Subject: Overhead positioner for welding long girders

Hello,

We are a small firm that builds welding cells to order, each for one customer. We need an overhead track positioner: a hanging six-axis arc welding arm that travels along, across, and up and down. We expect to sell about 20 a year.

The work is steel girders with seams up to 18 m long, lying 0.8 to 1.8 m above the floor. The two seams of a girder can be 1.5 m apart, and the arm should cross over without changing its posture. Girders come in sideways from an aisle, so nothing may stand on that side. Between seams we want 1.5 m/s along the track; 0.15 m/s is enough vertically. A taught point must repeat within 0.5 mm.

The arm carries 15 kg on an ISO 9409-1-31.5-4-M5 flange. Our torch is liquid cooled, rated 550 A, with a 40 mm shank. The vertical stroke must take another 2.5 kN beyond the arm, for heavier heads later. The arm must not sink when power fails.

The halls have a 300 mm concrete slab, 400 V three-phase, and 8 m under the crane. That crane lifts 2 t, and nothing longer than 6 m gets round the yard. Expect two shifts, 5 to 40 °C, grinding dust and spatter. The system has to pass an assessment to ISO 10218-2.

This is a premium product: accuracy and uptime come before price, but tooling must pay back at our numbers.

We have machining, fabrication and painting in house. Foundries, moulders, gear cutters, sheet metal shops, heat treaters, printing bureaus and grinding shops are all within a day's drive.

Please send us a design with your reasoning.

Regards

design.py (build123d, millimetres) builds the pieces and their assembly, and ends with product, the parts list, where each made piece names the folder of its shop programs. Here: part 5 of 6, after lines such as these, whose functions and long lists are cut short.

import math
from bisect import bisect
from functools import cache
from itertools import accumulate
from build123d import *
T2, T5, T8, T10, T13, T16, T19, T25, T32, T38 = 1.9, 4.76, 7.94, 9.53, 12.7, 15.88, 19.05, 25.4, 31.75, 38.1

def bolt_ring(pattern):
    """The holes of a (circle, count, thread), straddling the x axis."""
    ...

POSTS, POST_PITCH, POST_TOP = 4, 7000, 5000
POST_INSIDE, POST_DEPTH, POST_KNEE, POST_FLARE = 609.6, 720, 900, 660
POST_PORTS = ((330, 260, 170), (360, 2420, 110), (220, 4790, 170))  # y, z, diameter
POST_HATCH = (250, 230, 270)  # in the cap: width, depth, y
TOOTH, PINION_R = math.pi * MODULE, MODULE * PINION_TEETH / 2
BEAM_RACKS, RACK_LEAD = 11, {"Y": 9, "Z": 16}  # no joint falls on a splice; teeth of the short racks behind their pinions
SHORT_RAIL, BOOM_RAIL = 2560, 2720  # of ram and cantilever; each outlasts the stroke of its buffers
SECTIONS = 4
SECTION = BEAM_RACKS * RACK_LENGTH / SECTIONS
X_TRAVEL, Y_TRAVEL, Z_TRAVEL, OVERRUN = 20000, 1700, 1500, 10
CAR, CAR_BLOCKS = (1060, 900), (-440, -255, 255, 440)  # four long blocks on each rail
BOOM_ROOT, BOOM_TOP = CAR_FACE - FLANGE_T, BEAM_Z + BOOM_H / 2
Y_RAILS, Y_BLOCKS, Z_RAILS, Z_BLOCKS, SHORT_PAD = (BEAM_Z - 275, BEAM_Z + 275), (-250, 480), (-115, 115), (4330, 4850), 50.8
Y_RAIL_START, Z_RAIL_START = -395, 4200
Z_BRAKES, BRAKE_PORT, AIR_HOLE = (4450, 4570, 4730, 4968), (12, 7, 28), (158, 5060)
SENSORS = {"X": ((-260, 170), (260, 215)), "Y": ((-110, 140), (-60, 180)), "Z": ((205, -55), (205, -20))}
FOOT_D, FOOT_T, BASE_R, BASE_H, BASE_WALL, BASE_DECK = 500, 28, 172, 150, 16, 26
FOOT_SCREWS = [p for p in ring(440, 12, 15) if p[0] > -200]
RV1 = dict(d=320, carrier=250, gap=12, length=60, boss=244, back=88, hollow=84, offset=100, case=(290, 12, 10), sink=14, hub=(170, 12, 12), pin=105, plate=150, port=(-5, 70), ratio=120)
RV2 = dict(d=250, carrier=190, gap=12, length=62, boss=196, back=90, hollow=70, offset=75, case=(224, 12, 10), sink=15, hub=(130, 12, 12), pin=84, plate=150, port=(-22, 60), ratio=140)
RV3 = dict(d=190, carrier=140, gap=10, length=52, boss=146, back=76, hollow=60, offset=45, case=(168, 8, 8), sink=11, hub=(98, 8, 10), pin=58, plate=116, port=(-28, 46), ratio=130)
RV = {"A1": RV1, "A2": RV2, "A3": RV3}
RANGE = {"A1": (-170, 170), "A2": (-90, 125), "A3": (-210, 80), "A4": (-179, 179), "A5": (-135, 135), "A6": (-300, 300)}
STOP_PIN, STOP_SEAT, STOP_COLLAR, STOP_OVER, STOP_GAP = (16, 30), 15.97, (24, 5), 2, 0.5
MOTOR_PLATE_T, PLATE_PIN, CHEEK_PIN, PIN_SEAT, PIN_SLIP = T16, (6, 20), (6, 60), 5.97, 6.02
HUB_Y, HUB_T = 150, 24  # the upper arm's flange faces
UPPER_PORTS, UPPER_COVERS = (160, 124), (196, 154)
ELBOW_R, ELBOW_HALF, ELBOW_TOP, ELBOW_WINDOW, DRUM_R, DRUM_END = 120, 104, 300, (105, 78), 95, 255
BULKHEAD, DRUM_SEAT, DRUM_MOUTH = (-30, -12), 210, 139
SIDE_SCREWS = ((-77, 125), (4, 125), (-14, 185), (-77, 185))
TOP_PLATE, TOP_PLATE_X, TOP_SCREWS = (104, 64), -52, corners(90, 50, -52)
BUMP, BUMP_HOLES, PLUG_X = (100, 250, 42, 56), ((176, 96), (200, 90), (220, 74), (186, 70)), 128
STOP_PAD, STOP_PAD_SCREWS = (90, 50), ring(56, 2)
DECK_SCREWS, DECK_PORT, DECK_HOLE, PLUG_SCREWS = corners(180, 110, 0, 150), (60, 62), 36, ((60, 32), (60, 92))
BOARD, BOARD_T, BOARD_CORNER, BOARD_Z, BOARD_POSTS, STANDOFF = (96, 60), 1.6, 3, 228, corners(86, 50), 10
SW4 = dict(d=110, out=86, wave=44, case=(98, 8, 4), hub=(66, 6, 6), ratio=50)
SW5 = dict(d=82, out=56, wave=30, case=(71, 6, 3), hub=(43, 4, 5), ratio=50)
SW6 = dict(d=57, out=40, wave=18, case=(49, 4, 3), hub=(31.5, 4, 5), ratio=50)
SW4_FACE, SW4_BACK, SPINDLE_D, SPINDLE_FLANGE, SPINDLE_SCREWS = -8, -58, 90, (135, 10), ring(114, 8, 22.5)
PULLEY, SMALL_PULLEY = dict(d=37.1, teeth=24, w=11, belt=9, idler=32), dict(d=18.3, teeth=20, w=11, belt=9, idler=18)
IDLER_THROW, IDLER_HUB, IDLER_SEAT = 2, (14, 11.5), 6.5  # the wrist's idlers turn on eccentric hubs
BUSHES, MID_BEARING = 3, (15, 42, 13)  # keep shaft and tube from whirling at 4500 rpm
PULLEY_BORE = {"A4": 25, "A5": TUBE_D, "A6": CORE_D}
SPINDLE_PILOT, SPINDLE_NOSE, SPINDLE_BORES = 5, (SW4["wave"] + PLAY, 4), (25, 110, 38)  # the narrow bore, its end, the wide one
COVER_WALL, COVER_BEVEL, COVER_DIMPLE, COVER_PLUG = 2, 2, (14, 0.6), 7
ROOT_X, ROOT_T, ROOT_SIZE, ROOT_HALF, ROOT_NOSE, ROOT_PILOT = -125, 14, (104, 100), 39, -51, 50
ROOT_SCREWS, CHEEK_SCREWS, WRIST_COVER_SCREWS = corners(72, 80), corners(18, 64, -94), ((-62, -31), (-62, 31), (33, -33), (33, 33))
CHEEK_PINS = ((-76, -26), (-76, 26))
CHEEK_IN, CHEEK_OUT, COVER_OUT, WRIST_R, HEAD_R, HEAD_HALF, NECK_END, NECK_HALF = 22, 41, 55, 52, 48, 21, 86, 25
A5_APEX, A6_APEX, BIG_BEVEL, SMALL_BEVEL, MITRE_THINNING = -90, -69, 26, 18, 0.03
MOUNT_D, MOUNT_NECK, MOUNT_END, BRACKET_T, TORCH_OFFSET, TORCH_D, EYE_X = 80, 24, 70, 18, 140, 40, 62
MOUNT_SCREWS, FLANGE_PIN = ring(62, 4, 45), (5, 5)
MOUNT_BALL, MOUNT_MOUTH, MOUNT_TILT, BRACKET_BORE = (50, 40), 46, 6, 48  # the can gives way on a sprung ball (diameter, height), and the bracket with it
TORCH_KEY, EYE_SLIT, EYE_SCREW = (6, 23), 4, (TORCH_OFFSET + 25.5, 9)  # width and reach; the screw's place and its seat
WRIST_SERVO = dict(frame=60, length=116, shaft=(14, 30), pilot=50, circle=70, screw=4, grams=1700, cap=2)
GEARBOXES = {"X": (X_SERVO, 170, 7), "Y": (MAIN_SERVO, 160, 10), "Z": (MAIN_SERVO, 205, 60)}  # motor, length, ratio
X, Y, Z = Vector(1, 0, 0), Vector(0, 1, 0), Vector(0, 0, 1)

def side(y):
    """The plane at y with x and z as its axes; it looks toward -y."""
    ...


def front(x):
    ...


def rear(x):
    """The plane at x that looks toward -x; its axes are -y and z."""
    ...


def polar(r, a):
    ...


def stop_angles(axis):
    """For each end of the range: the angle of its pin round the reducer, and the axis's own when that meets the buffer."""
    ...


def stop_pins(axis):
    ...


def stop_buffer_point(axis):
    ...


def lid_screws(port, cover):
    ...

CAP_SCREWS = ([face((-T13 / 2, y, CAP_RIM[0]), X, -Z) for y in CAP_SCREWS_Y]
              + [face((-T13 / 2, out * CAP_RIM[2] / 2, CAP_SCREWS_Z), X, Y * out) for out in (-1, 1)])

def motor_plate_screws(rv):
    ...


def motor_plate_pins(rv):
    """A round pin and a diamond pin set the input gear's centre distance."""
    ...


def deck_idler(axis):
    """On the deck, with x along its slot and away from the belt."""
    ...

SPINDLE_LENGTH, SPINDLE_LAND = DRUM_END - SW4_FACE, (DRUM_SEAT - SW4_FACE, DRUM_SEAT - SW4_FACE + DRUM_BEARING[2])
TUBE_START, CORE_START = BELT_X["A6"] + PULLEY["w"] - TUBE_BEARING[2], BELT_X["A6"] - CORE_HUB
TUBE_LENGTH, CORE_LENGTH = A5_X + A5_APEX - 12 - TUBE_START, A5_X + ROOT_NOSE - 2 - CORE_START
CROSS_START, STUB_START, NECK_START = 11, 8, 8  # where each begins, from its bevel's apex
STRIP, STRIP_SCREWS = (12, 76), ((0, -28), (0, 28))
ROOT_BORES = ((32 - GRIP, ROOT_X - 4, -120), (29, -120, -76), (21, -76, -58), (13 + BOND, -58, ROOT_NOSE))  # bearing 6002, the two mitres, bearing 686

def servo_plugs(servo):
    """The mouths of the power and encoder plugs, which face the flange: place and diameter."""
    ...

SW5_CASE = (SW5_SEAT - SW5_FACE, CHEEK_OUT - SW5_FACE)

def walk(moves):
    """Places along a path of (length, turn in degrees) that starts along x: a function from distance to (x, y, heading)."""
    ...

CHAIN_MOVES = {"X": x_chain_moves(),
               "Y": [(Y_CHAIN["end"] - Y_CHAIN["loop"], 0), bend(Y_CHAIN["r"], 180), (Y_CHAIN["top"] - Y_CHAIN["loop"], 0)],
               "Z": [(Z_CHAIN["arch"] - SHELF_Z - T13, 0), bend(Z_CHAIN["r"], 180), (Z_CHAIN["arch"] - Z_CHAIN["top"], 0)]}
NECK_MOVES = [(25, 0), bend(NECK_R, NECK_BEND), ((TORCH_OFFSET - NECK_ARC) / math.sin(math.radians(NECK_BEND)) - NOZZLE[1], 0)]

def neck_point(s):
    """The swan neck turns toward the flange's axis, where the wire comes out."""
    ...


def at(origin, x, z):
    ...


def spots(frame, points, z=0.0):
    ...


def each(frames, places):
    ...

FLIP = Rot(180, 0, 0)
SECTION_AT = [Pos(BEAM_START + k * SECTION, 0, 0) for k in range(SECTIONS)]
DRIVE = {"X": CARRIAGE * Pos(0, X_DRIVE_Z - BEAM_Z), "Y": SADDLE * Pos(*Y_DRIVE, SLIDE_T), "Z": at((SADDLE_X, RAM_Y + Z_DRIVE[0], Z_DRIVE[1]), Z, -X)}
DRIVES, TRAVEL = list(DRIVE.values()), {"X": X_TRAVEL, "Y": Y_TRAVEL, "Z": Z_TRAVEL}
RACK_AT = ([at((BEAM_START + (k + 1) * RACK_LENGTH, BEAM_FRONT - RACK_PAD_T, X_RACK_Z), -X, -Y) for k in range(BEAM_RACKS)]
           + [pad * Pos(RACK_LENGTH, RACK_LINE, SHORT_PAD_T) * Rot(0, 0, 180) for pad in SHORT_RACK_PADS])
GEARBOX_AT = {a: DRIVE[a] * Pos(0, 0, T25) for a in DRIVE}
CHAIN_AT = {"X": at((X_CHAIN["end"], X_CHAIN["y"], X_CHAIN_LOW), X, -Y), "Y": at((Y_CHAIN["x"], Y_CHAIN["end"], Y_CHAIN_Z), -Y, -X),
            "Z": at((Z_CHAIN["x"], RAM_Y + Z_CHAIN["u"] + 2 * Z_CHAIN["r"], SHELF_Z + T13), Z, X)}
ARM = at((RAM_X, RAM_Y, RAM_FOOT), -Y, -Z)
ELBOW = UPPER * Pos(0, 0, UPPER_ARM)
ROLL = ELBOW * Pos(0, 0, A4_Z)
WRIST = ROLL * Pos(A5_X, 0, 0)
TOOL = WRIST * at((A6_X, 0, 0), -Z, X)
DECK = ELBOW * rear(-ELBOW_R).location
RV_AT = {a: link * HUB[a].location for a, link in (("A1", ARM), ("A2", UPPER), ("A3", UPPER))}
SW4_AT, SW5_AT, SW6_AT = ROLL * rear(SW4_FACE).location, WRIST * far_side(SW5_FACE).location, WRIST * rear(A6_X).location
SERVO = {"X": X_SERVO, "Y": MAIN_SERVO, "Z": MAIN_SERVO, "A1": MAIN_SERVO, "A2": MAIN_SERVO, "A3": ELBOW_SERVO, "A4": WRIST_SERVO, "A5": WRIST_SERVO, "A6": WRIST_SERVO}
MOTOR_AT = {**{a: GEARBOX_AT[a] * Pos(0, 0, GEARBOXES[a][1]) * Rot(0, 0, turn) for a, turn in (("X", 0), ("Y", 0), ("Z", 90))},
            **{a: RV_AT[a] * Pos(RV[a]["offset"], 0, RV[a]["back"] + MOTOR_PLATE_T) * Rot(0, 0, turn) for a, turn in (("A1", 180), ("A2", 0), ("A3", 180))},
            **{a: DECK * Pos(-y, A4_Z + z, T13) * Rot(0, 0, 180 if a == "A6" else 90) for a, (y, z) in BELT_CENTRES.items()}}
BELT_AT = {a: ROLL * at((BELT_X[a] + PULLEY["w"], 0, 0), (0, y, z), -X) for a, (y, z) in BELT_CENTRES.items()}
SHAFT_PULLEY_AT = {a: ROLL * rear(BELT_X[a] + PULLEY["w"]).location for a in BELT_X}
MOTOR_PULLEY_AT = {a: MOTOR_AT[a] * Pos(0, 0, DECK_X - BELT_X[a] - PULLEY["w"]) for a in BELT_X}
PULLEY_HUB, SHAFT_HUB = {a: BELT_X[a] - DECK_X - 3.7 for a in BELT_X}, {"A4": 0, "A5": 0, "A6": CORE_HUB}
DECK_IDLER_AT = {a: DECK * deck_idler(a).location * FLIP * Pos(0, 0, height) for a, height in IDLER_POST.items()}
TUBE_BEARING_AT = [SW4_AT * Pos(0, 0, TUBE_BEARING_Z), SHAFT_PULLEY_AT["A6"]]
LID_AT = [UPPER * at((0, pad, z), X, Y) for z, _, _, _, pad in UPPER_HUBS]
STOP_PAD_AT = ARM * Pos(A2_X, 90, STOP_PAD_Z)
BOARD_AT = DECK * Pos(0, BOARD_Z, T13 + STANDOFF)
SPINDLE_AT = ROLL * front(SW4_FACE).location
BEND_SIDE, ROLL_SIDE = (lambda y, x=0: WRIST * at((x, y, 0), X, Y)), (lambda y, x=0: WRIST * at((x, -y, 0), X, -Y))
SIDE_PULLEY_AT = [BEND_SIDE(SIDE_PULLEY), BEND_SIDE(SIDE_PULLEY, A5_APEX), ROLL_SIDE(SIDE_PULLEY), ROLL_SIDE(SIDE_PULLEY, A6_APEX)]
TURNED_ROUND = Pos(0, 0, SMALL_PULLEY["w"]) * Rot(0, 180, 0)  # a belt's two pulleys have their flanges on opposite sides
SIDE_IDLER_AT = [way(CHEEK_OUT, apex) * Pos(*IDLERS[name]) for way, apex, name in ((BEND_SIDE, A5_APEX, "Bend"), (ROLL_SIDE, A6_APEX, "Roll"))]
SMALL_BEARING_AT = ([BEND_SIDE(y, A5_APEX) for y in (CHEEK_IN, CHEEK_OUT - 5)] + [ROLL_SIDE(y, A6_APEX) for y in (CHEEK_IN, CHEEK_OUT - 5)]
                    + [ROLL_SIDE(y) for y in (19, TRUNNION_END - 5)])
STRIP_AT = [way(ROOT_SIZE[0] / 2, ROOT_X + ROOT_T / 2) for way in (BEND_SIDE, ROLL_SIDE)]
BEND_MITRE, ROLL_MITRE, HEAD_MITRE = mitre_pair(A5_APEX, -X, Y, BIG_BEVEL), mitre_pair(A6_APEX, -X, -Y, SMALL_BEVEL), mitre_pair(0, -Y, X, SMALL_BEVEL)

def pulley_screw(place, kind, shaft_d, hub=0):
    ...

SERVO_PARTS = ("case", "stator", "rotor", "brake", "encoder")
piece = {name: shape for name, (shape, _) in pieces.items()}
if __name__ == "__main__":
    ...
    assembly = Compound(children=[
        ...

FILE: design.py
        *[p * piece["Large case screw"] for p in [place for a in ("A1", "A2") for place in spots(RV_AT[a] * FLIP, bolt_ring(RV[a]["case"]), -RV[a]["gap"] - RV[a]["sink"])]],  # Large case screw
        *[p * piece["Small case screw"] for p in spots(RV_AT["A3"] * FLIP, bolt_ring(RV3["case"]), -RV3["gap"] - RV3["sink"])],  # Small case screw
        *[p * piece["Large hub screw"] for p in spots(RV_AT["A1"] * FLIP, bolt_ring(RV1["hub"]), BASE_DECK) + spots(RV_AT["A2"] * FLIP, bolt_ring(RV2["hub"]), HUB_T)],  # Large hub screw
        *[p * piece["Small hub screw"] for p in spots(RV_AT["A3"] * FLIP, bolt_ring(RV3["hub"]), HUB_T)],  # Small hub screw
        *[p * piece["Motor plate screw"] for p in [place for a, rv in RV.items() for place in spots(RV_AT[a], motor_plate_screws(rv), rv["back"] + MOTOR_PLATE_T - 8.5)]],  # Motor plate screw
        *[p * piece["Plate pin"] for p in [RV_AT[a] * Pos(*motor_plate_pins(rv)[0], rv["back"] - PLATE_PIN[1] / 2) for a, rv in RV.items()]],  # Plate pin
        *[p * piece["Plate diamond pin"] for p in [RV_AT[a] * at((*motor_plate_pins(rv)[1], rv["back"] - PLATE_PIN[1] / 2), Y, Z) for a, rv in RV.items()]],  # Plate diamond pin
        *[p * piece["Stop buffer"] for p in [RV_AT[a] * Pos(*stop_buffer_point(a), rv["gap"]) for a, rv in RV.items()]],  # Stop buffer
        *[p * piece["Stop pin"] for p in [place for a, rv in RV.items() for place in spots(RV_AT[a], stop_pins(a), rv["gap"] - STOP_GAP - STOP_PIN[1])]],  # Stop pin
        LID_AT[0] * piece["Shoulder lid"],  # Shoulder lid-1
        LID_AT[1] * piece["Elbow lid"],  # Elbow lid-1
        *[p * piece["Lid screw"] for p in [place for frame, port, cover in zip(LID_AT, UPPER_PORTS, UPPER_COVERS) for place in spots(frame, lid_screws(port, cover), 4)]],  # Lid screw
        STOP_PAD_AT * piece["Stop pad"],  # Stop pad-1
        *[p * piece["Stop pad screw"] for p in spots(STOP_PAD_AT, STOP_PAD_SCREWS, 3.5)],  # Stop pad screw
        ELBOW * side(-ELBOW_HALF).location * piece["Side plate"],  # Side plate-1
        ELBOW * Pos(0, 0, ELBOW_TOP) * piece["Top plate"],  # Top plate-1
        *[p * piece["Plate screw"] for p in spots(ELBOW * side(-ELBOW_HALF).location, SIDE_SCREWS, T2) + spots(ELBOW, TOP_SCREWS, ELBOW_TOP + T2)],  # Plate screw
        ROLL * at((PLUG_X, 1 - DRUM_R, 0), X, -Y) * piece["Drum plug"],  # Drum plug-1
        ELBOW * Pos(-ELBOW_R, 0, 0) * piece["Rear cap"],  # Rear cap-1
        *[p * piece["Cap screw"] for p in [ELBOW * Pos(-ELBOW_R, 0, 0) * plane.location for plane in CAP_SCREWS]],  # Cap screw
        DECK * piece["Motor deck"],  # Motor deck-1
        *[p * piece["Deck screw"] for p in spots(DECK, DECK_SCREWS, T13)],  # Deck screw
        DECK * Pos(*DECK_PORT, T13) * piece["Deck plug"],  # Deck plug-1
        *[p * piece["Deck plug screw"] for p in spots(DECK, PLUG_SCREWS, T13 + 4)],  # Deck plug screw
        BOARD_AT * piece["Encoder board"],  # Encoder board-1
        *[p * piece["Board screw"] for p in spots(BOARD_AT, BOARD_POSTS, BOARD_T)],  # Board screw
        *[p * piece["Board standoff"] for p in spots(BOARD_AT, BOARD_POSTS, -STANDOFF)],  # Board standoff
        SW4_AT * piece["A4 circular spline"],  # A4 circular spline-1
        SW4_AT * piece["A4 flexspline"],  # A4 flexspline-1
        SW4_AT * piece["A4 wave generator"],  # A4 wave generator-1
        SW5_AT * piece["A5 circular spline"],  # A5 circular spline-1
        SW5_AT * piece["A5 flexspline"],  # A5 flexspline-1
        SW5_AT * piece["A5 wave generator"],  # A5 wave generator-1
        SW6_AT * piece["A6 circular spline"],  # A6 circular spline-1
        SW6_AT * piece["A6 flexspline"],  # A6 flexspline-1
        SW6_AT * piece["A6 wave generator"],  # A6 wave generator-1
        *[p * piece["A4 case screw"] for p in spots(SW4_AT, bolt_ring(SW4["case"]), SW4_FACE - SW4_BACK)],  # A4 case screw
        *[p * piece["A4 hub screw"] for p in spots(SW4_AT, bolt_ring(SW4["hub"]), 16)],  # A4 hub screw
        *[p * piece["A5 case screw"] for p in spots(SW5_AT, bolt_ring(SW5["case"]), SW5_CASE[1] - 3)],  # A5 case screw
        *[p * piece["A5 hub screw"] for p in spots(SW5_AT, bolt_ring(SW5["hub"]), 10)],  # A5 hub screw
        *[p * piece["A6 case screw"] for p in spots(SW6_AT * FLIP, bolt_ring(SW6["case"]), -16.5)],  # A6 case screw
        SPINDLE_AT * piece["Spindle"],  # Spindle-1
        *[p * piece["Spindle screw"] for p in spots(SPINDLE_AT * FLIP, SPINDLE_SCREWS, SPINDLE_FLANGE[1] - SPINDLE_LENGTH)],  # Spindle screw
        ROLL * front(DRUM_SEAT).location * piece["Drum bearing inner ring"],  # Drum bearing inner ring-1
        *[p * piece["Tube bearing inner ring"] for p in TUBE_BEARING_AT],  # Tube bearing inner ring
        WRIST * front(ROOT_BORES[0][1]).location * piece["Root bearing inner ring"],  # Root bearing inner ring-1
        SPINDLE_AT * Pos(0, 0, SPINDLE_LENGTH + SPINDLE_PILOT - MID_BEARING[2]) * piece["Mid bearing inner ring"],  # Mid bearing inner ring-1
        WRIST * front(ROOT_NOSE - 7).location * piece["Nose bearing inner ring"],  # Nose bearing inner ring-1
        *[p * piece["Small bearing inner ring"] for p in SMALL_BEARING_AT],  # Small bearing inner ring
        WRIST * front(19).location * piece["Neck bearing inner ring"],  # Neck bearing inner ring-1
        ROLL_SIDE(HEAD_HALF + 2) * piece["Head bearing inner ring"],  # Head bearing inner ring-1
        ROLL * front(DRUM_SEAT).location * piece["Drum bearing outer ring"],  # Drum bearing outer ring-1
        *[p * piece["Tube bearing outer ring"] for p in TUBE_BEARING_AT],  # Tube bearing outer ring
        WRIST * front(ROOT_BORES[0][1]).location * piece["Root bearing outer ring"],  # Root bearing outer ring-1
        SPINDLE_AT * Pos(0, 0, SPINDLE_LENGTH + SPINDLE_PILOT - MID_BEARING[2]) * piece["Mid bearing outer ring"],  # Mid bearing outer ring-1
        WRIST * front(ROOT_NOSE - 7).location * piece["Nose bearing outer ring"],  # Nose bearing outer ring-1
        *[p * piece["Small bearing outer ring"] for p in SMALL_BEARING_AT],  # Small bearing outer ring
        WRIST * front(19).location * piece["Neck bearing outer ring"],  # Neck bearing outer ring-1
        ROLL_SIDE(HEAD_HALF + 2) * piece["Head bearing outer ring"],  # Head bearing outer ring-1
        WRIST * rear(ROOT_BORES[0][1]).location * piece["Bearing washer"],  # Bearing washer-1
        ROLL * front(TUBE_START).location * piece["Bend tube"],  # Bend tube-1
        ROLL * front(CORE_START).location * piece["Roll shaft"],  # Roll shaft-1
        *[p * piece["Shaft bush"] for p in [ROLL * front(TUBE_START + (k + 1) * TUBE_LENGTH / (BUSHES + 1)).location for k in range(BUSHES)]],  # Shaft bush
        MOTOR_PULLEY_AT["A4"] * piece["A4 motor pulley"],  # A4 motor pulley-1
        SHAFT_PULLEY_AT["A4"] * piece["A4 shaft pulley"],  # A4 shaft pulley-1
        MOTOR_PULLEY_AT["A5"] * piece["A5 motor pulley"],  # A5 motor pulley-1
        SHAFT_PULLEY_AT["A5"] * piece["A5 shaft pulley"],  # A5 shaft pulley-1
        MOTOR_PULLEY_AT["A6"] * piece["A6 motor pulley"],  # A6 motor pulley-1
        SHAFT_PULLEY_AT["A6"] * piece["A6 shaft pulley"],  # A6 shaft pulley-1
        *[p * piece["Short belt"] for p in (BELT_AT["A4"], BELT_AT["A5"] * Pos(0, 0, PULLEY["w"]) * FLIP)],  # Short belt
        BELT_AT["A6"] * piece["Long belt"],  # Long belt-1
        DECK_IDLER_AT["A4"] * piece["A4 idler post"],  # A4 idler post-1
        DECK_IDLER_AT["A5"] * piece["A5 idler post"],  # A5 idler post-1
        *[p * piece["Deck idler roller"] for p in DECK_IDLER_AT.values()],  # Deck idler roller
        *[p * piece["Deck idler screw"] for p in [DECK * deck_idler(a).location * Pos(0, 0, T13) for a in DECK_IDLER_AT]],  # Deck idler screw
        *[p * piece["Side idler hub"] for p in SIDE_IDLER_AT],  # Side idler hub
        *[p * piece["Side idler roller"] for p in SIDE_IDLER_AT],  # Side idler roller
        *[p * piece["Side idler screw"] for p in each(SIDE_IDLER_AT, [Pos(IDLER_THROW, 0, IDLER_SEAT)])],  # Side idler screw
        *[p * piece["Side pulley"] for p in [place * TURNED_ROUND if k % 2 else place for k, place in enumerate(SIDE_PULLEY_AT)]],  # Side pulley
        SIDE_PULLEY_AT[1] * piece["Bend belt"],  # Bend belt-1
        SIDE_PULLEY_AT[3] * piece["Roll belt"],  # Roll belt-1
        *[p * piece["Pulley screw"] for p in [pulley_screw(MOTOR_PULLEY_AT[a], PULLEY, WRIST_SERVO["shaft"][0], PULLEY_HUB[a]) for a in BELT_AT]],  # Pulley screw
        *[p * piece["Pulley screw"] for p in [pulley_screw(SHAFT_PULLEY_AT[a], PULLEY, PULLEY_BORE[a], SHAFT_HUB[a]) for a in BELT_AT]],  # Pulley screw
        *[p * piece["Pulley screw"] for p in [pulley_screw(place, SMALL_PULLEY, 8) for place in SIDE_PULLEY_AT]],  # Pulley screw
        BEND_MITRE[0] * piece["Tube mitre"],  # Tube mitre-1
        BEND_MITRE[1] * piece["Bend mitre"],  # Bend mitre-1
        ROLL_MITRE[0] * piece["Shaft mitre"],  # Shaft mitre-1
        ROLL_MITRE[1] * piece["Roll mitre"],  # Roll mitre-1
        *[p * piece["Head mitre"] for p in HEAD_MITRE],  # Head mitre
        BEND_SIDE(CROSS_START, A5_APEX) * piece["Bend cross shaft"],  # Bend cross shaft-1
        ROLL_SIDE(STUB_START, A6_APEX) * piece["Roll cross shaft"],  # Roll cross shaft-1
        ROLL_SIDE(STUB_START) * piece["Stub shaft"],  # Stub shaft-1
        WRIST * front(NECK_START).location * piece["Neck shaft"],  # Neck shaft-1
        WRIST * piece["Wrist root"],  # Wrist root-1
        *[p * piece["Root screw"] for p in spots(WRIST * front(ROOT_X + ROOT_T - 6).location, ROOT_SCREWS)],  # Root screw
        *[p * piece["Wrist strip"] for p in STRIP_AT],  # Wrist strip
        *[p * piece["Strip screw"] for p in each(STRIP_AT, spots(Pos(), STRIP_SCREWS, T2))],  # Strip screw
        BEND_SIDE(CHEEK_IN) * piece["Bend cheek"],  # Bend cheek-1
        ROLL_SIDE(CHEEK_IN) * piece["Roll cheek"],  # Roll cheek-1
        *[p * piece["Cheek screw"] for p in each([BEND_SIDE(CHEEK_OUT - 6), ROLL_SIDE(CHEEK_OUT - 6)], spots(Pos(), CHEEK_SCREWS))],  # Cheek screw
        *[p * piece["Cheek pin"] for p in spots(ROLL_SIDE(0), CHEEK_PINS, -CHEEK_PIN[1] / 2)],  # Cheek pin
        *[p * piece["Wrist cover"] for p in (BEND_SIDE(CHEEK_OUT), ROLL_SIDE(CHEEK_OUT))],  # Wrist cover
        *[p * piece["Wrist cover screw"] for p in each([BEND_SIDE(COVER_OUT - 4), ROLL_SIDE(COVER_OUT - 4)], spots(Pos(), WRIST_COVER_SCREWS))],  # Wrist cover screw
        *[p * piece["Cover plug"] for p in [way(COVER_OUT - COVER_DIMPLE[1], x) for way in (BEND_SIDE, ROLL_SIDE) for x in (0, A6_APEX)]],  # Cover plug
        WRIST * piece["Wrist head"],  # Wrist head-1
        TOOL * piece["Collision mount"],  # Collision mount-1
        TOOL * piece["Mount stem"],  # Mount stem-1
        *[p * piece["Mount screw"] for p in spots(TOOL, bolt_ring(SW6["hub"]), MOUNT_NECK + 7)],  # Mount screw
        TOOL * piece["Torch bracket"],  # Torch bracket-1
        *[p * piece["Bracket screw"] for p in spots(TOOL * FLIP, MOUNT_SCREWS, BRACKET_T - MOUNT_NECK - 6)],  # Bracket screw
        TOOL * at((EYE_SCREW[0], -EYE_SCREW[1], EYE_X + BRACKET_T / 2), X, -Y) * piece["Torch screw"],  # Torch screw-1
        TOOL * Pos(TORCH_OFFSET, 0, 0) * piece["Torch body"],  # Torch body-1
        TOOL * Pos(TORCH_OFFSET, 0, 0) * piece["Torch relief"],  # Torch relief-1
        TOOL * Pos(TORCH_OFFSET, 0, 0) * piece["Torch neck"],  # Torch neck-1
        TOOL * Pos(TORCH_OFFSET, 0, 0) * neck_point(sum(length for length, _ in NECK_MOVES)).location * piece["Torch nozzle"],  # Torch nozzle-1
    ])

    where = {}
    for child in assembly.children:
        where.setdefault(child.label, []).append(child)
    copy = {f"{name}-{k + 1}": child for name, children in where.items() for k, child in enumerate(children)}

    def every(*names):
        return [f"{name}-{k + 1}" for name in names for k in range(len(where[name]))]

    def share(k, of, *names):
        """The k-th of so many equal lots of each piece's copies."""
        return [c for name in names for c in every(name)[k * len(where[name]) // of:(k + 1) * len(where[name]) // of]]

    def numbers(name, *ks):
        return [f"{name}-{k}" for k in ks]

    def point(frame, p=(0, 0, 0)):
        return [round(v, 4) for v in (frame * Pos(*p)).position]

    def way(frame, v=Z):
        return [round(c, 6) for c in ((frame * Pos(*v)).position - frame.position)]

    MOTORS = {"X": ("Track motor", 0, 1), "Y": ("Main motor", 0, 4), "Z": ("Main motor", 1, 4), "A1": ("Main motor", 2, 4), "A2": ("Main motor", 3, 4),
              "A3": ("Elbow motor", 0, 1), "A4": ("Wrist motor", 0, 3), "A5": ("Wrist motor", 1, 3), "A6": ("Wrist motor", 2, 3)}

    def motor(axis, *parts):
        name, k, of = MOTORS[axis]
        return share(k, of, *(f"{name} {part}" for part in parts or SERVO_PARTS))

    def stator(*axes):
        return [c for axis in axes for c in motor(axis, "case", "stator", "brake", "encoder", "screw")]

    def drive_mount(axis):
        parts = ("Rocker", "Abutment", "Spring cap", "Pivot pin", "Rocker screw", "Mesh spring", "Preload screw", "Preload nut", "Abutment screw", "Gearbox screw", "Overtravel switch", "Zero pin", "Rack oiler", "Oiler brush")
        return share("XYZ".index(axis), 3, *parts) + numbers("Dowel", "XYZ".index(axis) + 1) + every(f"{axis} gearbox case") + stator(axis)

    BUFFERS, RAILS = {"X": every("Track buffer"), "Y": every("Hydraulic buffer"), "Z": every("Buffer")}, ("Boom rail", "Short rail")

    def rack(k, *names):
        return share(k, len(RACK_AT), *names)

    def track_plates(k):
        return every(f"{RAILS[k]} pad") + share(k, 2, "Short rack pad", "Short cam") + every(("Boom stop", "Ram stop")[k])

    def short_track(k):
        return track_plates(k) + every(RAILS[k], f"{RAILS[k]} screw") + BUFFERS["YZ"[k]] + rack(BEAM_RACKS + k, "Rack", "Rack screw", "Rack pin")

    BOOM_PLATES = every("Boom flange", "Root chord", "Root side", "Boom top", "Boom bottom", "Boom side", "Boom rib", "Boom tip", "Duct side", "Duct inlet", "Duct lid")
    RAM_PLATES = every("Ram foot", "Ram front", "Ram back", "Ram side", "Ram cap") + ["Chain shelf-2"]
    PLATE_PINS = ("Plate pin", "Plate diamond pin")
    # each idler's roller, the body that carries it, its belt, and the shaft and pulley that it follows
    ROLLERS = {"A4 idler": ("Deck idler roller-1", "elbow", "Short belt-1", "A4 wave", "A4 shaft pulley-1"), "A5 idler": ("Deck idler roller-2", "elbow", "Short belt-2", "A5 rotor", "A5 motor pulley-1"),
               "bend idler": ("Side idler roller-1", "forearm", "Bend belt-1", "A5 wave", "Side pulley-1"), "roll idler": ("Side idler roller-2", "forearm", "Roll belt-1", "A6 cross shaft", "Side pulley-4")}
    bodies = {
        "frame": every("Floor plate"),
        "carriage": BOOM_PLATES + drive_mount("X") + short_track(0) + share(1, 2, "Chain shoe screw") + share(0, 4, "Chain flange screw") + share(1, 4, "Box screw") + ["Earth stud-2"]
        + every("Carriage plate", "Large block", "Large block screw", "Flange bolt", "Zone switch", "X chain links", "Y chain links", "Carriage box"),
        "saddle": drive_mount("Y") + drive_mount("Z") + share(1, 4, "Chain flange screw") + share(2, 4, "Chain flange screw", "Box screw") + ["Chain shelf-1", "Earth stud-3"]
        + every("Saddle plate", "Chain arm", "Small block", "Small block screw", "Rail brake", "Brake screw", "Y chain bracket", "Z chain links", "Saddle box"),
        "ram": RAM_PLATES + short_track(1) + share(3, 4, "Chain flange screw", "Box screw") + share(0, 2, "Large hub screw") + ["Earth stud-4", "Stop pin-1", "Dowel-4"] + numbers("Diamond pin", 2, 3)
        + every("Ram cover", "Ram cap cover", "Ram cover screw", "Z chain bracket", "Wire feeder", "Base", "Foot screw", "Base box", "Base box screw", "A1 reducer carrier"),
        "shoulder": stator("A1", "A2") + [c for k in (0, 1) for c in share(k, 3, "Motor plate screw", *PLATE_PINS, "Stop buffer")] + ["Earth stud-5", "Diamond pin-1"]
        + every("Shoulder", "A1 reducer case", "A2 reducer case", "Large case screw", "A1 motor plate", "A2 motor plate", "A1 harness clamp", "A2 harness clamp", "Stop pad", "Stop pad screw"),
        "upper arm": share(1, 2, "Large hub screw") + numbers("Diamond pin", 4, 5) + numbers("Stop pin", 2, 3, 4, 5)
        + every("Upper arm", "A2 reducer carrier", "A3 reducer carrier", "Small hub screw", "Shoulder lid", "Elbow lid", "Lid screw"),
        "elbow": stator("A3", "A4", "A5", "A6") + share(2, 3, "Motor plate screw", *PLATE_PINS, "Stop buffer") + ["Earth stud-6"] + every("A4 idler post", "A5 idler post", "Deck idler screw")
        + every("Elbow", "A3 reducer case", "Small case screw", "A3 motor plate", "A3 harness clamp", "Side plate", "Top plate", "Plate screw", "Drum plug", "Rear cap", "Cap screw", "Motor deck", "Deck screw",
                "Deck plug", "Deck plug screw", "Encoder board", "Board screw", "Board standoff", "A4 circular spline", "A4 case screw", "Drum bearing outer ring", "Short belt", "Long belt"),
        "forearm": numbers("Small bearing outer ring", 1, 2, 3, 4)
        + every("Forearm", "Spindle", "Spindle screw", "A4 flexspline", "A4 hub screw", "Drum bearing inner ring", "Mid bearing outer ring", "Bearing washer", "Root bearing outer ring", "Nose bearing outer ring",
                "Wrist root", "Root screw", "Wrist strip", "Strip screw", "Bend cheek", "Roll cheek", "Cheek screw", "Wrist cover", "Wrist cover screw", "A5 circular spline", "A5 case screw",
                "Head bearing outer ring", "Bend belt", "Roll belt", "Side idler hub", "Side idler screw", "Cheek pin", "Cover plug"),
        "head": numbers("Small bearing outer ring", 5, 6) + every("Wrist head", "A5 flexspline", "A5 hub screw", "Head bearing inner ring", "Neck bearing outer ring", "A6 circular spline", "A6 case screw"),
        "flange": every("A6 flexspline", "Mount stem", "Mount screw"),
        "torch": every("Collision mount", "Torch bracket", "Bracket screw", "Torch screw", "Torch body", "Torch relief", "Torch neck", "Torch nozzle"),
        **{name: [roller] for name, (roller, *_) in ROLLERS.items()},
        **{f"{a} pinion": share(k, 3, "Pinion", "Pinion screw") + every(f"{a} gearbox output") for k, a in enumerate("XYZ")},
        **{f"{a} rotor": motor(a, "rotor") + every(f"{a} gearbox input") for a in "XYZ"},
        **{f"{a} rotor": motor(a, "rotor") + every(f"{a} reducer input") for a in RV},
        **{f"{a} rotor": motor(a, "rotor") + every(f"{a} motor pulley") + numbers("Pulley screw", k + 1) for k, a in enumerate(BELT_AT)},
        "A4 wave": every("A4 wave generator", "A4 shaft pulley") + ["Pulley screw-4", "Tube bearing outer ring-1"],
        "A5 tube": every("Bend tube", "Shaft bush", "A5 shaft pulley", "Tube mitre", "Tube bearing inner ring", "Mid bearing inner ring", "Root bearing inner ring") + ["Pulley screw-5"],
        "A5 cross shaft": every("Bend cross shaft", "Bend mitre") + numbers("Small bearing inner ring", 1, 2) + ["Side pulley-2", "Pulley screw-8"],
        "A5 wave": ["A5 wave generator-1", "Side pulley-1", "Pulley screw-7"],
        "A6 shaft": every("Roll shaft", "A6 shaft pulley", "Shaft mitre", "Nose bearing inner ring") + ["Pulley screw-6", "Tube bearing outer ring-2"],
        "A6 cross shaft": every("Roll cross shaft", "Roll mitre") + numbers("Small bearing inner ring", 3, 4) + ["Side pulley-4", "Pulley screw-10"],
        "A6 stub": ["Stub shaft-1", "Head mitre-1", "Side pulley-3", "Pulley screw-9"] + numbers("Small bearing inner ring", 5, 6),
        "A6 wave": ["Neck shaft-1", "Head mitre-2", "Neck bearing inner ring-1", "A6 wave generator-1"],
    }

    # ---- Axes, and the shafts that follow them
    def hinge(name, on, moves, frame, axis=Z):
        return {"name": name, "type": "hinge", "on": on, "moves": moves, "at": point(frame), "axis": way(frame, axis), **({"range": list(RANGE[name])} if name in RANGE else {})}

    def spins(name, on, frame, axis=Z):
        return hinge(name, on, name, frame, axis)

    CARRIER = {"X": "carriage", "Y": "saddle", "Z": "saddle", "A1": "shoulder", "A2": "shoulder", "A3": "elbow", "A4": "elbow", "A5": "elbow", "A6": "elbow"}

    # The slides run from buffer to buffer; the overtravel switches trip 6 mm before that
    joints = [
        *({"name": a, "type": "slide", "on": on, "moves": moves, "at": point(copy[block].location, (0, 0, 20)), "axis": axis, "range": [-OVERRUN, TRAVEL[a] - OVERRUN]}
          for a, on, moves, block, axis in (("X", "frame", "carriage", "Large block-1", [1, 0, 0]), ("Y", "carriage", "saddle", "Small block-1", [0, 1, 0]), ("Z", "saddle", "ram", "Small block-5", [0, 0, -1]))),
        hinge("A1", "ram", "shoulder", RV_AT["A1"] * Pos(0, 0, 28), Z),
        hinge("A2", "shoulder", "upper arm", RV_AT["A2"] * Pos(0, 0, 28), -Z),
        hinge("A3", "upper arm", "elbow", RV_AT["A3"] * Pos(0, 0, 26), -Z),
        hinge("A4", "elbow", "forearm", SW4_AT * Pos(0, 0, 35), -Z),
        hinge("A5", "forearm", "head", WRIST, Y),
        hinge("A6", "head", "flange", SW6_AT * Pos(0, 0, 25), -Z),
        {"name": "torch", "type": "ball", "on": "flange", "moves": "torch", "at": point(TOOL, (0, 0, MOUNT_BALL[1])), "axis": way(TOOL),
         "range": {turn: [-MOUNT_TILT, MOUNT_TILT] for turn in ("tilt", "lean", "turn")}, "holds_by": ["Mount stem-1", "Collision mount-1"]},
        *(spins(name, on, copy[roller].location * Pos(0, 0, 5.5)) for name, (roller, on, *_) in ROLLERS.items()),
        *(spins(f"{a} pinion", CARRIER[a], GEARBOX_AT[a] * Pos(0, 0, 10)) for a in DRIVE),
        *(spins(f"{a} rotor", CARRIER[a], MOTOR_AT[a] * Pos(0, 0, 8)) for a in MOTOR_AT),
        spins("A4 wave", "elbow", SW4_AT * Pos(0, 0, 25)), spins("A5 tube", "forearm", WRIST * Pos(ROOT_X + 4, 0, 0), -X),
        spins("A5 cross shaft", "forearm", BEND_SIDE(CHEEK_IN + 2, A5_APEX)), spins("A5 wave", "forearm", SW5_AT * Pos(0, 0, 10)),
        spins("A6 shaft", "forearm", WRIST * Pos(ROOT_NOSE - 5, 0, 0), -X), spins("A6 cross shaft", "forearm", ROLL_SIDE(CHEEK_IN + 2, A6_APEX)),
        spins("A6 stub", "head", ROLL_SIDE(21)), spins("A6 wave", "head", WRIST * Pos(22, 0, 0), X),
    ]

    def unit(follows, drive, ratio, *between):
        return {"follows": follows, "drive": drive, "ratio": ratio, "between": list(between), "unit": True}

    def belt(follows, drive, band, *between):
        return {"follows": follows, "drive": drive, "between": list(between), "belt": band}

    def mitres(follows, drive, *between):
        return {"follows": follows, "drive": drive, "ratio": -1, "between": list(between)}

    couples = [
        *({"follows": f"{a} pinion", "drive": a, "ratio": math.degrees(1 / PINION_R), "between": [f"Pinion-{k + 1}", f"Rack-{n}"]} for k, (a, n) in enumerate((("X", 1), ("Y", BEAM_RACKS + 1), ("Z", BEAM_RACKS + 2)))),
        *(unit(f"{a} rotor", f"{a} pinion", GEARBOXES[a][2], f"{a} gearbox input-1", f"{a} gearbox output-1") for a in DRIVE),
        *(unit(f"{a} rotor", a, -RV[a]["ratio"], f"{a} reducer input-1", f"{a} reducer carrier-1") for a in RV),
        *(unit(f"{a} wave", a, sign * sw["ratio"], f"{a} wave generator-1", f"{a} flexspline-1") for a, sw, sign in (("A4", SW4, 1), ("A5", SW5, -1), ("A6", SW6, -1))),
        belt("A4 rotor", "A4 wave", "Short belt-1", "A4 motor pulley-1", "A4 shaft pulley-1"),
        belt("A5 cross shaft", "A5 wave", "Bend belt-1", "Side pulley-2", "Side pulley-1"), mitres("A5 tube", "A5 cross shaft", "Tube mitre-1", "Bend mitre-1"),
        belt("A5 rotor", "A5 tube", "Short belt-2", "A5 motor pulley-1", "A5 shaft pulley-1"),
        mitres("A6 stub", "A6 wave", "Head mitre-1", "Head mitre-2"), belt("A6 cross shaft", "A6 stub", "Roll belt-1", "Side pulley-4", "Side pulley-3"),
        mitres("A6 shaft", "A6 cross shaft", "Shaft mitre-1", "Roll mitre-1"), belt("A6 rotor", "A6 shaft", "Long belt-1", "A6 motor pulley-1", "A6 shaft pulley-1"),
        *({**belt(name, drive, band, roller, wheel), "crossed": True} for name, (roller, _, band, drive, wheel) in ROLLERS.items()),
    ]
    # Rated and peak: motor x ratio x efficiency, or the reducer's own limit if that is lower. Z's driver is limited, so that its pinion doesn't lift
    RATINGS = {"X": (2660, 7900, 1700), "Y": (2370, 7100, 1200), "Z": (12000, 12000, 200), "A1": (960, 2880, 184), "A2": (1080, 2700, 184), "A3": (490, 1225, 177),
               "A4": (51, 127, 497), "A5": (33, 73, 542), "A6": (7, 23, 528)}
    drives = [{"joint": a, "by": motor(a, "stator", "rotor"), "rated": rated, "peak": peak, "speed": speed, "brake": True, **({"with": {"A5": "A4", "A6": "A5"}[a]} if a in ("A5", "A6") else {})}
              for a, (rated, peak, speed) in RATINGS.items()]
    stops = [{"joint": a, "at": end, "between": ["Carriage plate-1" if a == "X" else "Saddle plate-1", bumper]}
             for a in BUFFERS for end, bumper in zip((-OVERRUN, TRAVEL[a] - OVERRUN), BUFFERS[a])]
    stops += [{"joint": a, "at": round(end, 2), "between": [f"Stop buffer-{k}", f"Stop pin-{n}"]}
              for k, (a, pins) in enumerate((("A1", (1, 1)), ("A2", (2, 3)), ("A3", (4, 5))), 1) for n, (_, end) in zip(pins, stop_angles(a))]

    # ---- Weldments: MAG fillet and butt welds wherever two of their plates meet
    def section_plates(k):
        inside = lambda c: SECTION_AT[k].position.X < copy[c].bounding_box().center().X < SECTION_AT[k].position.X + SECTION
        return [c for c in every("Beam front", "Beam chord", "Beam rib", "Beam flange", "Beam end", "Beam back", "Beam shoe", "Long rail pad", "Long rack pad",
                                 "Chain pad", "Chain guide", "Chain skid", "Cable tray", "Beam stop", "Long cam", "Zone cam") if inside(c)]

    WELDMENTS = {**{f"post {k + 1}": share(k, POSTS, "Post foot", "Post lower side", "Post back", "Post upper back", "Post upper side", "Post rib", "Post front", "Post flare", "Post head",
                                             "Post cap", "Beam ledge") for k in range(POSTS)},
                 **{f"section {k + 1}": section_plates(k) for k in range(SECTIONS)},
                 "cantilever": BOOM_PLATES + track_plates(0), "saddle": ["Saddle plate-1", "Chain arm-1", "Chain shelf-1"], "ram": RAM_PLATES + track_plates(1)}

    def seams(plates):
        boxes = {c: copy[c].bounding_box() for c in plates}
        spans = lambda a, b: sorted(min(hi, top) - max(lo, low) for lo, hi, low, top in zip(boxes[a].min, boxes[a].max, boxes[b].min, boxes[b].max))
        return [[a, b, "weld"] for k, a in enumerate(plates) for b in plates[:k] if spans(a, b)[0] > -0.01 and spans(a, b)[1] > 3 and copy[a].distance_to(copy[b]) < 0.01]

    def pressed(part, *onto):
        return [[part, other, "press"] for other in onto]

    def bonded(part, *into):
        return [[part, other, "glue"] for other in into]

    # Glue is retaining compound, but for the name plates' tape. Set screws, shoulder screws and all screws of the arm go in with thread locker
    joins = [*(seam for plates in WELDMENTS.values() for seam in seams(plates)), *bonded("Beam front-3", "Name plate-1"), *bonded("Beam front-4", "Name plate-2"),
             *(join for k in range(len(RACK_AT)) for join in pressed(f"Rack-{k + 1}", *rack(k, "Rack pin"))),
             *(join for k in range(SECTIONS - 1) for flange in share(k, SECTIONS - 1, "Beam flange") for join in pressed(flange, *share(k, SECTIONS - 1, "Splice pin"))),
             *pressed("Carriage plate-1", "Pivot pin-1"), *pressed("Saddle plate-1", "Pivot pin-2", "Pivot pin-3"), *([f"Rocker-{k}", f"Dowel-{k}", "press"] for k in (1, 2, 3)),
             *pressed("Shoulder-1", "Diamond pin-1"), *([f"{a} motor plate-1", f"{a} harness clamp-1", "press"] for a in RV),
             *pressed("Ram foot-1", "Dowel-4", "Diamond pin-2"), *pressed("Base-1", "Diamond pin-3", "Stop pin-1"), *pressed("Upper arm-1", "Diamond pin-4", "Diamond pin-5", *every("Stop pin")[1:]),
             *(join for k, a in enumerate(RV) for join in pressed(f"{a} reducer case-1", *share(k, 3, *PLATE_PINS, "Stop buffer"))),
             *pressed("Wrist root-1", *every("Cheek pin")), *(join for k in (0, 1) for join in pressed(f"Wrist cover-{k + 1}", *share(k, 2, "Cover plug"))), ["Torch bracket-1", "Torch body-1", "clamp"],
             *bonded("A6 shaft pulley-1", "Tube bearing outer ring-2"), *bonded("Neck shaft-1", "A6 wave generator-1"),
             *pressed("Elbow-1", "Drum bearing outer ring-1"), *pressed("Spindle-1", "Drum bearing inner ring-1"),
             *pressed("Wrist root-1", "Root bearing outer ring-1"), *bonded("Wrist root-1", "Nose bearing outer ring-1"),
             *pressed("Bend tube-1", "Root bearing inner ring-1", "Tube mitre-1"), *bonded("Bend tube-1", *every("Shaft bush", "Tube bearing inner ring", "Mid bearing inner ring")),
             *pressed("Roll shaft-1", "Shaft mitre-1"), *bonded("Roll shaft-1", "Nose bearing inner ring-1"),
             *bonded("Bend cheek-1", *numbers("Small bearing outer ring", 1, 2)), *pressed("Bend cross shaft-1", "Bend mitre-1", *numbers("Small bearing inner ring", 1, 2)),
             *bonded("Roll cheek-1", *numbers("Small bearing outer ring", 3, 4)), *pressed("Roll cross shaft-1", "Roll mitre-1", *numbers("Small bearing inner ring", 3, 4)),
             *pressed("Roll cheek-1", "Head bearing outer ring-1"), *pressed("Wrist head-1", "Head bearing inner ring-1"),
             *bonded("Wrist head-1", "Neck bearing outer ring-1", *numbers("Small bearing outer ring", 5, 6)),
             *pressed("Stub shaft-1", "Head mitre-1", *numbers("Small bearing inner ring", 5, 6)), *pressed("Neck shaft-1", "Head mitre-2", "Neck bearing inner ring-1")]

    # ---- Order of assembly
    def put(copies, source, travel):
        return [{"put": list(copies), "from": [round(c, 6) for c in source], "travel": travel}]

    def along(copies, travel, axis=Z):
        """Each copy comes along its own axis; those that lie alike go in together."""
        lots = {}
        for c in copies:
            lots.setdefault(tuple(way(copy[c].location, axis)), []).append(c)
        return [step for source, lot in lots.items() for step in put(lot, source, travel)]

    def steered(copies, *moves):
        return [{"put": list(copies), "path": [[round(c, 3) for c in move] for move in moves]}]

    def axis_of(c):
        return Vector(way(copy[c].location))

    def screws(copies):
        return along(copies, round(copy[copies[0]].bounding_box().diagonal) + 2)

    def aside(name, steps, source, travel):
        return [{"group": name, "steps": steps}, *put(["@" + name], source, travel)]

    def rings(name, *ks):
        return [f"{name} {side} ring-{k}" for k in ks or (1,) for side in ("inner", "outer")]

    def looped(*belts):
        return [{"put": [c], "in_place": "wound"} for c in belts]

    def fit_motor(axis, travel=70):
        return put(motor(axis), way(MOTOR_AT[axis]), travel) + screws(motor(axis, "screw"))

    def weld_up(name, *moves):
        """Lays the plates of a weldment, each kind from its side."""
        return [step for kind, source, travel in moves for c in WELDMENTS[name] if c.rsplit("-", 1)[0] == kind for step in put([c], source, travel)]

    def post_steps(k):
        return weld_up(f"post {k + 1}", ("Post foot", Z, 50), ("Post lower side", Z, 50), ("Post upper side", Z, 50), ("Post back", Y, 50), ("Post upper back", Y, 50), ("Post rib", -Y, 750),
                       ("Post front", -Y, 50), ("Post head", -Y, 50), ("Post flare", -Y, 800), ("Post cap", Z, 50), ("Beam ledge", -Y, 50))

    def section_steps(k):
        return weld_up(f"section {k + 1}", ("Beam front", Y, 50), *((kind, Y, 500) for kind in ("Beam chord", "Beam rib", "Beam flange", "Beam end")), ("Beam back", Y, 50),
                       ("Beam shoe", Y, 50), *((kind, -Y, 200) for kind in ("Long rail pad", "Long rack pad", "Beam stop", "Long cam", "Zone cam")),
                       *((kind, Z, 100) for kind in ("Chain pad", "Chain guide", "Chain skid", "Cable tray")))

    def track_steps(name, k, out):
        """Pads, stops and cams are welded on; then rails, rack and buffers are screwed to them."""
        mine = lambda kind: rack(BEAM_RACKS + k, kind)
        return (weld_up(name, *((kind, out, 120) for kind in (f"{RAILS[k]} pad", "Short rack pad", "Boom stop", "Ram stop", "Short cam")))
                + put(every(RAILS[k]), out, 60) + screws(every(f"{RAILS[k]} screw")) + put(mine("Rack"), out, 60) + screws(mine("Rack screw")) + screws(mine("Rack pin"))
                + along(BUFFERS["YZ"[k]], 40))

    def drive_steps(axis):
        mine, frame = (lambda *names: share("XYZ".index(axis), 3, *names)), DRIVE[axis]
        out, back = Vector(way(frame)), Vector(way(frame, -Y))
        built = (put(mine("Rocker"), out, 50) + put(numbers("Dowel", "XYZ".index(axis) + 1), back, 30) + put(every(*(f"{axis} gearbox {part}" for part in ("case", "output", "input"))), out, 130)
                 + screws(mine("Gearbox screw")) + put(mine("Pinion"), -out, 70) + screws(mine("Pinion screw")) + fit_motor(axis))
        return (put(mine("Pivot pin"), out, 40) + aside(f"{axis} drive", built, out, 120) + screws(mine("Rocker screw")) + put(mine("Mesh spring"), back, 30) + put(mine("Spring cap"), back, 30)
                + put(mine("Abutment"), out, 50) + screws(mine("Abutment screw")) + along(mine("Preload nut"), 20) + screws(mine("Preload screw"))
                + along(mine("Overtravel switch", "Zero pin") + ["Zone switch-1"] * (axis == "X"), 90) + along(mine("Rack oiler", "Oiler brush"), 90))

    def reducer_steps(axis, case_screws):
        k, back, out = list(RV).index(axis), way(RV_AT[axis]), way(RV_AT[axis], -Z)
        pinned = put(every(*(f"{axis} reducer {part}" for part in ("case", "carrier", "input"))), out, 30) + put(share(k, 3, *PLATE_PINS), back, 20) + put(share(k, 3, "Stop buffer"), out, 30)
        return aside(f"{axis} reducer", pinned, out, 130) + screws(case_screws)

    def wave_parts(axis):
        return every(*(f"{axis} {part}" for part in ("circular spline", "flexspline", "wave generator")))

    def pulley_steps(name, screw, frame):
        return put([name], way(frame), 50) + steered([screw], axis_of(screw) * 20, Vector(way(frame)) * 120)

    ahead, left, outward = (Vector(way(ARM, v)) for v in (X, Y, Z))
    boom_steps = (weld_up("cantilever", ("Boom flange", -Y, 50), ("Root chord", -Y, 50), ("Root side", -Y, 50), ("Boom bottom", -Y, 50), ("Boom side", Z, 50), ("Boom rib", Z, 750),
                          ("Boom top", Z, 50), ("Boom tip", -Y, 50), ("Duct side", Z, 50), ("Duct inlet", Z, 50), ("Duct lid", Z, 500)) + track_steps("cantilever", 0, X)
                  + put(share(0, 2, "Small block"), -Y, 1300))
    ram_steps = (weld_up("ram", ("Ram foot", Z, 50), ("Ram back", Z, 50), ("Ram side", Z, 50), ("Ram front", -Y, 50), ("Ram cap", Z, 50), ("Chain shelf", Y, 50)) + track_steps("ram", 1, -X)
                 + [step for z, lot in sorted([*((z, numbers("Small block", k, k + 2)) for k, z in zip((5, 6), Z_BLOCKS)), *((z, [f"Rail brake-{k}"]) for k, z in enumerate(Z_BRAKES, 1))])
                    for step in steered(lot, Z * (Z_RAIL_START + SHORT_RAIL + 90 - z), X * -150)]
                 + aside("saddle", weld_up("saddle", ("Saddle plate", X, 50), ("Chain arm", -X, 50), ("Chain shelf", X, 50)), -X, 420)
                 + screws(share(1, 2, "Small block screw")) + screws(every("Brake screw")) + drive_steps("Z") + along(every("Ram cover", "Ram cap cover"), 30) + screws(every("Ram cover screw")))

    def cheek_steps(name, out, first):
        return aside(f"{name} cheek", put(every(f"{name} cheek"), out, 30) + put(rings("Small bearing", first), -out, 20) + put(every(f"{name} cross shaft"), out, 50)
                     + put(rings("Small bearing", first + 1), out, 30) + put(every(f"{name} mitre"), -out, 30) + (put(rings("Head bearing"), -out, 20) if name == "Roll" else []), out, 40)

    head_steps = (put(["Wrist head-1"], left, 30) + put(rings("Small bearing", 5), -left, 30) + put(["Stub shaft-1"], -left, 50) + put(rings("Small bearing", 6), -left, 30) + put(["Head mitre-1"], left, 50)
                  + aside("neck shaft", put(["Neck shaft-1"], ahead, 30) + put(rings("Neck bearing"), -ahead, 30) + put(["Head mitre-2"], -ahead, 30), ahead, 100)
                  + put(wave_parts("A6"), ahead, 50) + screws(every("A6 case screw")))
    root_steps = (put(["Wrist root-1"], ahead, 30) + put(every("Cheek pin"), left, 60) + put(rings("Nose bearing"), ahead, 30)
                  + aside("roll shaft", put(["Roll shaft-1"], ahead, 30) + put(["Shaft mitre-1"], ahead, 50), -ahead, 100)
                  + aside("bend tube", put(["Bend tube-1"], ahead, 30) + put(["Shaft bush-2"], -ahead, 450) + put(["Shaft bush-1"], -ahead, 240) + put(["Shaft bush-3"], ahead, 240)
                          + put(rings("Root bearing"), ahead, 50) + put(["Tube mitre-1"], ahead, 30), -ahead, 900))
    # The two floating bearings are bonded on the tube against a gauge sleeve, and then their seats go over them
    forearm_steps = (put(["Forearm-1"], ahead, 30) + put(["Bearing washer-1"], ahead, 20) + aside("wrist root", root_steps, ahead, 880) + screws(every("Root screw"))
                     + put(rings("Mid bearing"), -ahead, 400) + put(["Spindle-1"], -ahead, 400) + screws(every("Spindle screw"))
                     + put(rings("Drum bearing"), -ahead, 360) + cheek_steps("Roll", -left, 3) + screws(share(1, 2, "Cheek screw"))
                     + aside("head", head_steps, left, 120) + cheek_steps("Bend", left, 1) + screws(share(0, 2, "Cheek screw"))
                     + put(wave_parts("A5"), left, 40) + screws(every("A5 case screw")) + screws(every("A5 hub screw"))
                     + [step for k, frame in enumerate(SIDE_PULLEY_AT, 1) for step in pulley_steps(f"Side pulley-{k}", f"Pulley screw-{6 + k}", frame)]
                     + looped("Bend belt-1", "Roll belt-1") + along(every("Side idler hub", "Side idler roller"), 30) + screws(every("Side idler screw"))
                     + along(every("Wrist cover", "Wrist strip"), 30) + screws(every("Wrist cover screw")) + screws(every("Strip screw")) + along(every("Cover plug"), 10))
    deck_steps = (put(["Motor deck-1"], -ahead, 30) + [step for k, a in enumerate(DECK_IDLER_AT, 1) for step in put([f"{a} idler post-1", f"Deck idler roller-{k}"], ahead, 30)]
                  + screws(every("Deck idler screw")) + [step for k, a in enumerate(BELT_AT, 1) for step in
                  aside(f"{a} motor", put(motor(a), -ahead, 30) + put([f"{a} motor pulley-1"], ahead, 50) + along([f"Pulley screw-{k}"], 40), -ahead, 70) + screws(motor(a, "screw"))]
                  + along(["Deck plug-1"], 30) + screws(every("Deck plug screw")) + along(every("Board standoff"), 20) + along(["Encoder board-1"], 20) + screws(every("Board screw")))
    elbow_steps = (put(["Elbow-1"], left, 30) + reducer_steps("A3", every("Small case screw")) + along(["A3 motor plate-1"], 200) + screws(share(2, 3, "Motor plate screw"))
                   + put(["A3 harness clamp-1", "Earth stud-6"], -left, 200) + fit_motor("A3", 220) + aside("forearm", forearm_steps, ahead, 420)
                   + put(rings("Tube bearing", 1), -ahead, 80) + put(wave_parts("A4"), -ahead, 140) + screws(every("A4 case screw")) + screws(every("A4 hub screw"))
                   + [step for k, a in ((4, "A4"), (5, "A5")) for step in pulley_steps(f"{a} shaft pulley-1", f"Pulley screw-{k}", SHAFT_PULLEY_AT[a])]
                   + aside("A6 pulley", put(["A6 shaft pulley-1"], -ahead, 30) + put(rings("Tube bearing", 2), ahead, 20), -ahead, 50) + steered(["Pulley screw-6"], outward * 20, ahead * -120)
                   + looped("Short belt-1", "Short belt-2", "Long belt-1") + aside("wrist motors", deck_steps, -ahead, 70) + screws(every("Deck screw"))
                   + put(["Rear cap-1"], -ahead, 200) + screws(every("Cap screw")) + along(every("Side plate", "Top plate", "Drum plug"), 30) + screws(every("Plate screw")))
    arm_steps = (put(["Shoulder-1"], outward, 30) + put(["Diamond pin-1"], -outward, 30) + reducer_steps("A1", share(0, 2, "Large case screw"))
                 + steered(["A1 motor plate-1"], outward * 200, ahead * -420)
                 + along(share(0, 3, "Motor plate screw"), 420) + steered(["A1 harness clamp-1", "Earth stud-5"], outward * 200, ahead * -420) + steered(motor("A1"), outward * 58, (outward - ahead) * 300)
                 + along(motor("A1", "screw"), 420)
                 + aside("base", put(["Base-1"], -outward, 30) + put(["Diamond pin-3", "Stop pin-1"], outward, 40), -outward, 60) + screws(share(0, 2, "Large hub screw"))
                 + along(["Base box-1"], 30) + screws(every("Base box screw")) + reducer_steps("A2", share(1, 2, "Large case screw"))
                 + along(["A2 motor plate-1"], 240) + screws(share(1, 3, "Motor plate screw")) + put(["A2 harness clamp-1"], -left, 240)
                 + fit_motor("A2", 260) + along(["Stop pad-1"], 30) + screws(every("Stop pad screw"))
                 + aside("upper arm", put(["Upper arm-1"], left, 30) + put(numbers("Diamond pin", 4, 5) + every("Stop pin")[1:], -left, 40), left, 60)
                 + screws(share(1, 2, "Large hub screw")) + aside("elbow", elbow_steps, -left, 60) + screws(every("Small hub screw"))
                 + along(every("Shoulder lid", "Elbow lid"), 30) + screws(every("Lid screw")))
    torch_steps = put(["Collision mount-1", "Mount stem-1"], ahead, 30) + put(["Torch bracket-1"], -ahead, 60) + screws(every("Bracket screw"))
    order = [
        *put(every("Floor plate"), Z, 50), *(step for k in range(POSTS) for step in aside(f"post {k + 1}", post_steps(k), Z, 100)),
        *screws(every("Levelling screw")), *screws(every("Hold-down bolt")), *along(every("Hold-down nut"), 60),
        *(step for k in range(SECTIONS) for step in aside(f"section {k + 1}", section_steps(k), -Y, 900) + along(share(k, POSTS, "Shoe screw"), POST_DEPTH + 40)),
        *screws(every("Splice bolt")), *along(every("Splice nut"), 40), *screws(every("Splice pin")), *along(every("Name plate"), 30),
        *(step for k in range(SECTIONS - 1) for step in put(share(k, SECTIONS - 1, "Long rail"), -Y, 60)), *put(every("End rail"), -Y, 60), *screws(every("Long rail screw")),
        *(step for k in range(BEAM_RACKS) for step in put(rack(k, "Rack"), -Y, 60)),
        *(step for kind in ("Rack screw", "Rack pin") for step in screws([c for k in range(BEAM_RACKS) for c in rack(k, kind)])),
        *(step for k in reversed(range(len(CAR_BLOCKS))) for step in put(share(k, len(CAR_BLOCKS), "Large block"), -X, 1500)),
        *along(BUFFERS["X"], 40), *put(["Carriage plate-1"], -Y, 100), *screws(every("Large block screw")), *drive_steps("X"),
        *along(["Carriage box-1"], 30), *screws(share(1, 4, "Box screw")), *screws(["Earth stud-2"]), *aside("cantilever", boom_steps, -Y, 700), *screws(every("Flange bolt")),
        *aside("ram", ram_steps, X, 900), *screws(share(0, 2, "Small block screw")), *drive_steps("Y"),
        *put(["Dowel-4", "Diamond pin-2"], -Z, 30), *aside("arm", arm_steps, -Z, 100), *(step for c, (x, y) in zip(every("Foot screw"), FOOT_SCREWS) for step in steered([c], outward * 60, ahead * x + left * y)),
        *aside("torch holder", torch_steps, ahead, 40), *screws(every("Mount screw")),
        *put(every("Torch body", "Torch neck", "Torch nozzle"), ahead, 120), *screws(["Torch screw-1"]), *put(["Torch relief-1"], -ahead, 20),
        *(step for a, source in zip(CHAIN_AT, (Z, -X, Z)) for step in put(every(f"{a} chain links", f"{a} chain bracket"), source, 700)), *screws(every("Chain shoe screw")), *screws(every("Chain flange screw")),
        *along(["Post box-1"], 200), *steered(["Saddle box-1"], Y * 40, Z * 400), *steered(["Wire feeder-1"], Y * 40, X * 500), *screws([c for k in (0, 2, 3) for c in share(k, 4, "Box screw")]),
        *screws(numbers("Earth stud", 1, 3, 4)), *along(["Trunk clamp-1"], 50), *screws(every("Trunk clamp screw")),
    ]

    # ---- Electrics. The cabinet (drives, safety relay, welding source) stands apart; its cables end at the post box.
    # Motor rail: 3 x 400 V from nine servo drivers, 63 A in all. Peak currents: X 33 A; Y, Z, A1, A2 21 A; A3 10 A; A4, A5, A6 4 A.
    #   Power trunk (4 mm2 for X, 2.5 mm2 for Y and Z) > carriage box (X) > saddle box (Y, Z) > base box (A1 to A3) > deck plug (A4 to A6).
    #   In the arm: 4 x 1.5 mm2 and a brake pair to A1 and A2 (7 A rated), 4 x 0.75 mm2 and a pair to A3 (3.4 A), 18 x 0.5 mm2 to the wrist (1.4 A each).
    #   Each driver trips on overcurrent and on its motor's PTC. Each power cable has an earth core, and each box a lead to a stud on its member.
    # Brake rail: 24 V 10 A from the cabinet, one switched output to each spring brake, on a pair in that motor's power cable.
    #   One more, on a pair in the power trunk, holds the air valve in the saddle box; without it the rail brakes close.
    # Encoder rail: 12 V 2 A, RS-485 to each driver, in the signal trunk; the encoder board makes 5 V for the three wrist encoders and ends their pairs.
    # Safety rail: 24 V 1 A, two channels through the six overtravel switches, the zone switch and the collision switch, in the signal trunk.
    #   The collision switch's lead is tied to the torch hose as far as the feeder, whose control lead takes it on to the base box.
    #   While the zone switch sees a cam, the track's driver watches its braking ramp, and stops if the carriage is faster.
    #   With the stop buttons on the cabinet and the pendant it feeds the safety relay, which takes the drivers' torque off and drops the brakes.
    # Welding: 550 A on two 95 mm2 weld cables side by side (275 A and 16 W a metre each), to the wire feeder and on through the torch hose; the torch's body insulates it from the arm, and it returns from the work.
    #   The supply hose is a bundle: 42 V 3 A, the wire (pushed by a drive at its drum), gas, coolant both ways, and as far as the saddle box air for the rail brakes. Its tubes are drawn as one
    def route(body, frame, across, *marks):
        """Stations (place, heading) in a frame; across is the way in which cables lie side by side."""
        return [(body, frame * at(p, Vector(across) - Vector(heading).normalized() * Vector(across).dot(Vector(heading).normalized()), heading)) for p, heading in marks]

    def lane(stations, x, y=0):
        return [(body, frame * Pos(x, y)) for body, frame in stations]

    def cable(d, stations, finish="black rubber"):
        return {"d": d, "finish": finish, "through": [[body, point(frame), way(frame)] for body, frame in stations]}

    def plug(axis, k):
        (x, y, z), _ = servo_plugs(SERVO[axis])[k]
        return route(CARRIER[axis], MOTOR_AT[axis], X, ((x, y, z - 0.2 * SERVO[axis]["frame"]), Z), ((x, y, z), Z))

    def switch(axis, k):
        return route(CARRIER[axis], DRIVE[axis], X, ((*SENSORS[axis][k], 45), Z))

    def through_chain(axis, body, across):
        marks = [0, *accumulate(length for length, _ in CHAIN_MOVES[axis])]
        stops_at = sorted({*marks, *((a + b) / 2 for a, b in zip(marks, marks[1:]))})
        return route(body, CHAIN_AT[axis], across, *(((x, y, 0), (*polar(1, math.radians(a)), 0)) for x, y, a in map(walk(CHAIN_MOVES[axis]), stops_at)))

    WORLD, HATCH_Y, BOOM_WAY = Pos(), POST_HATCH[2], BOOM_ROOT - 135
    box_y, box_z = POST_PORTS[0][:2]
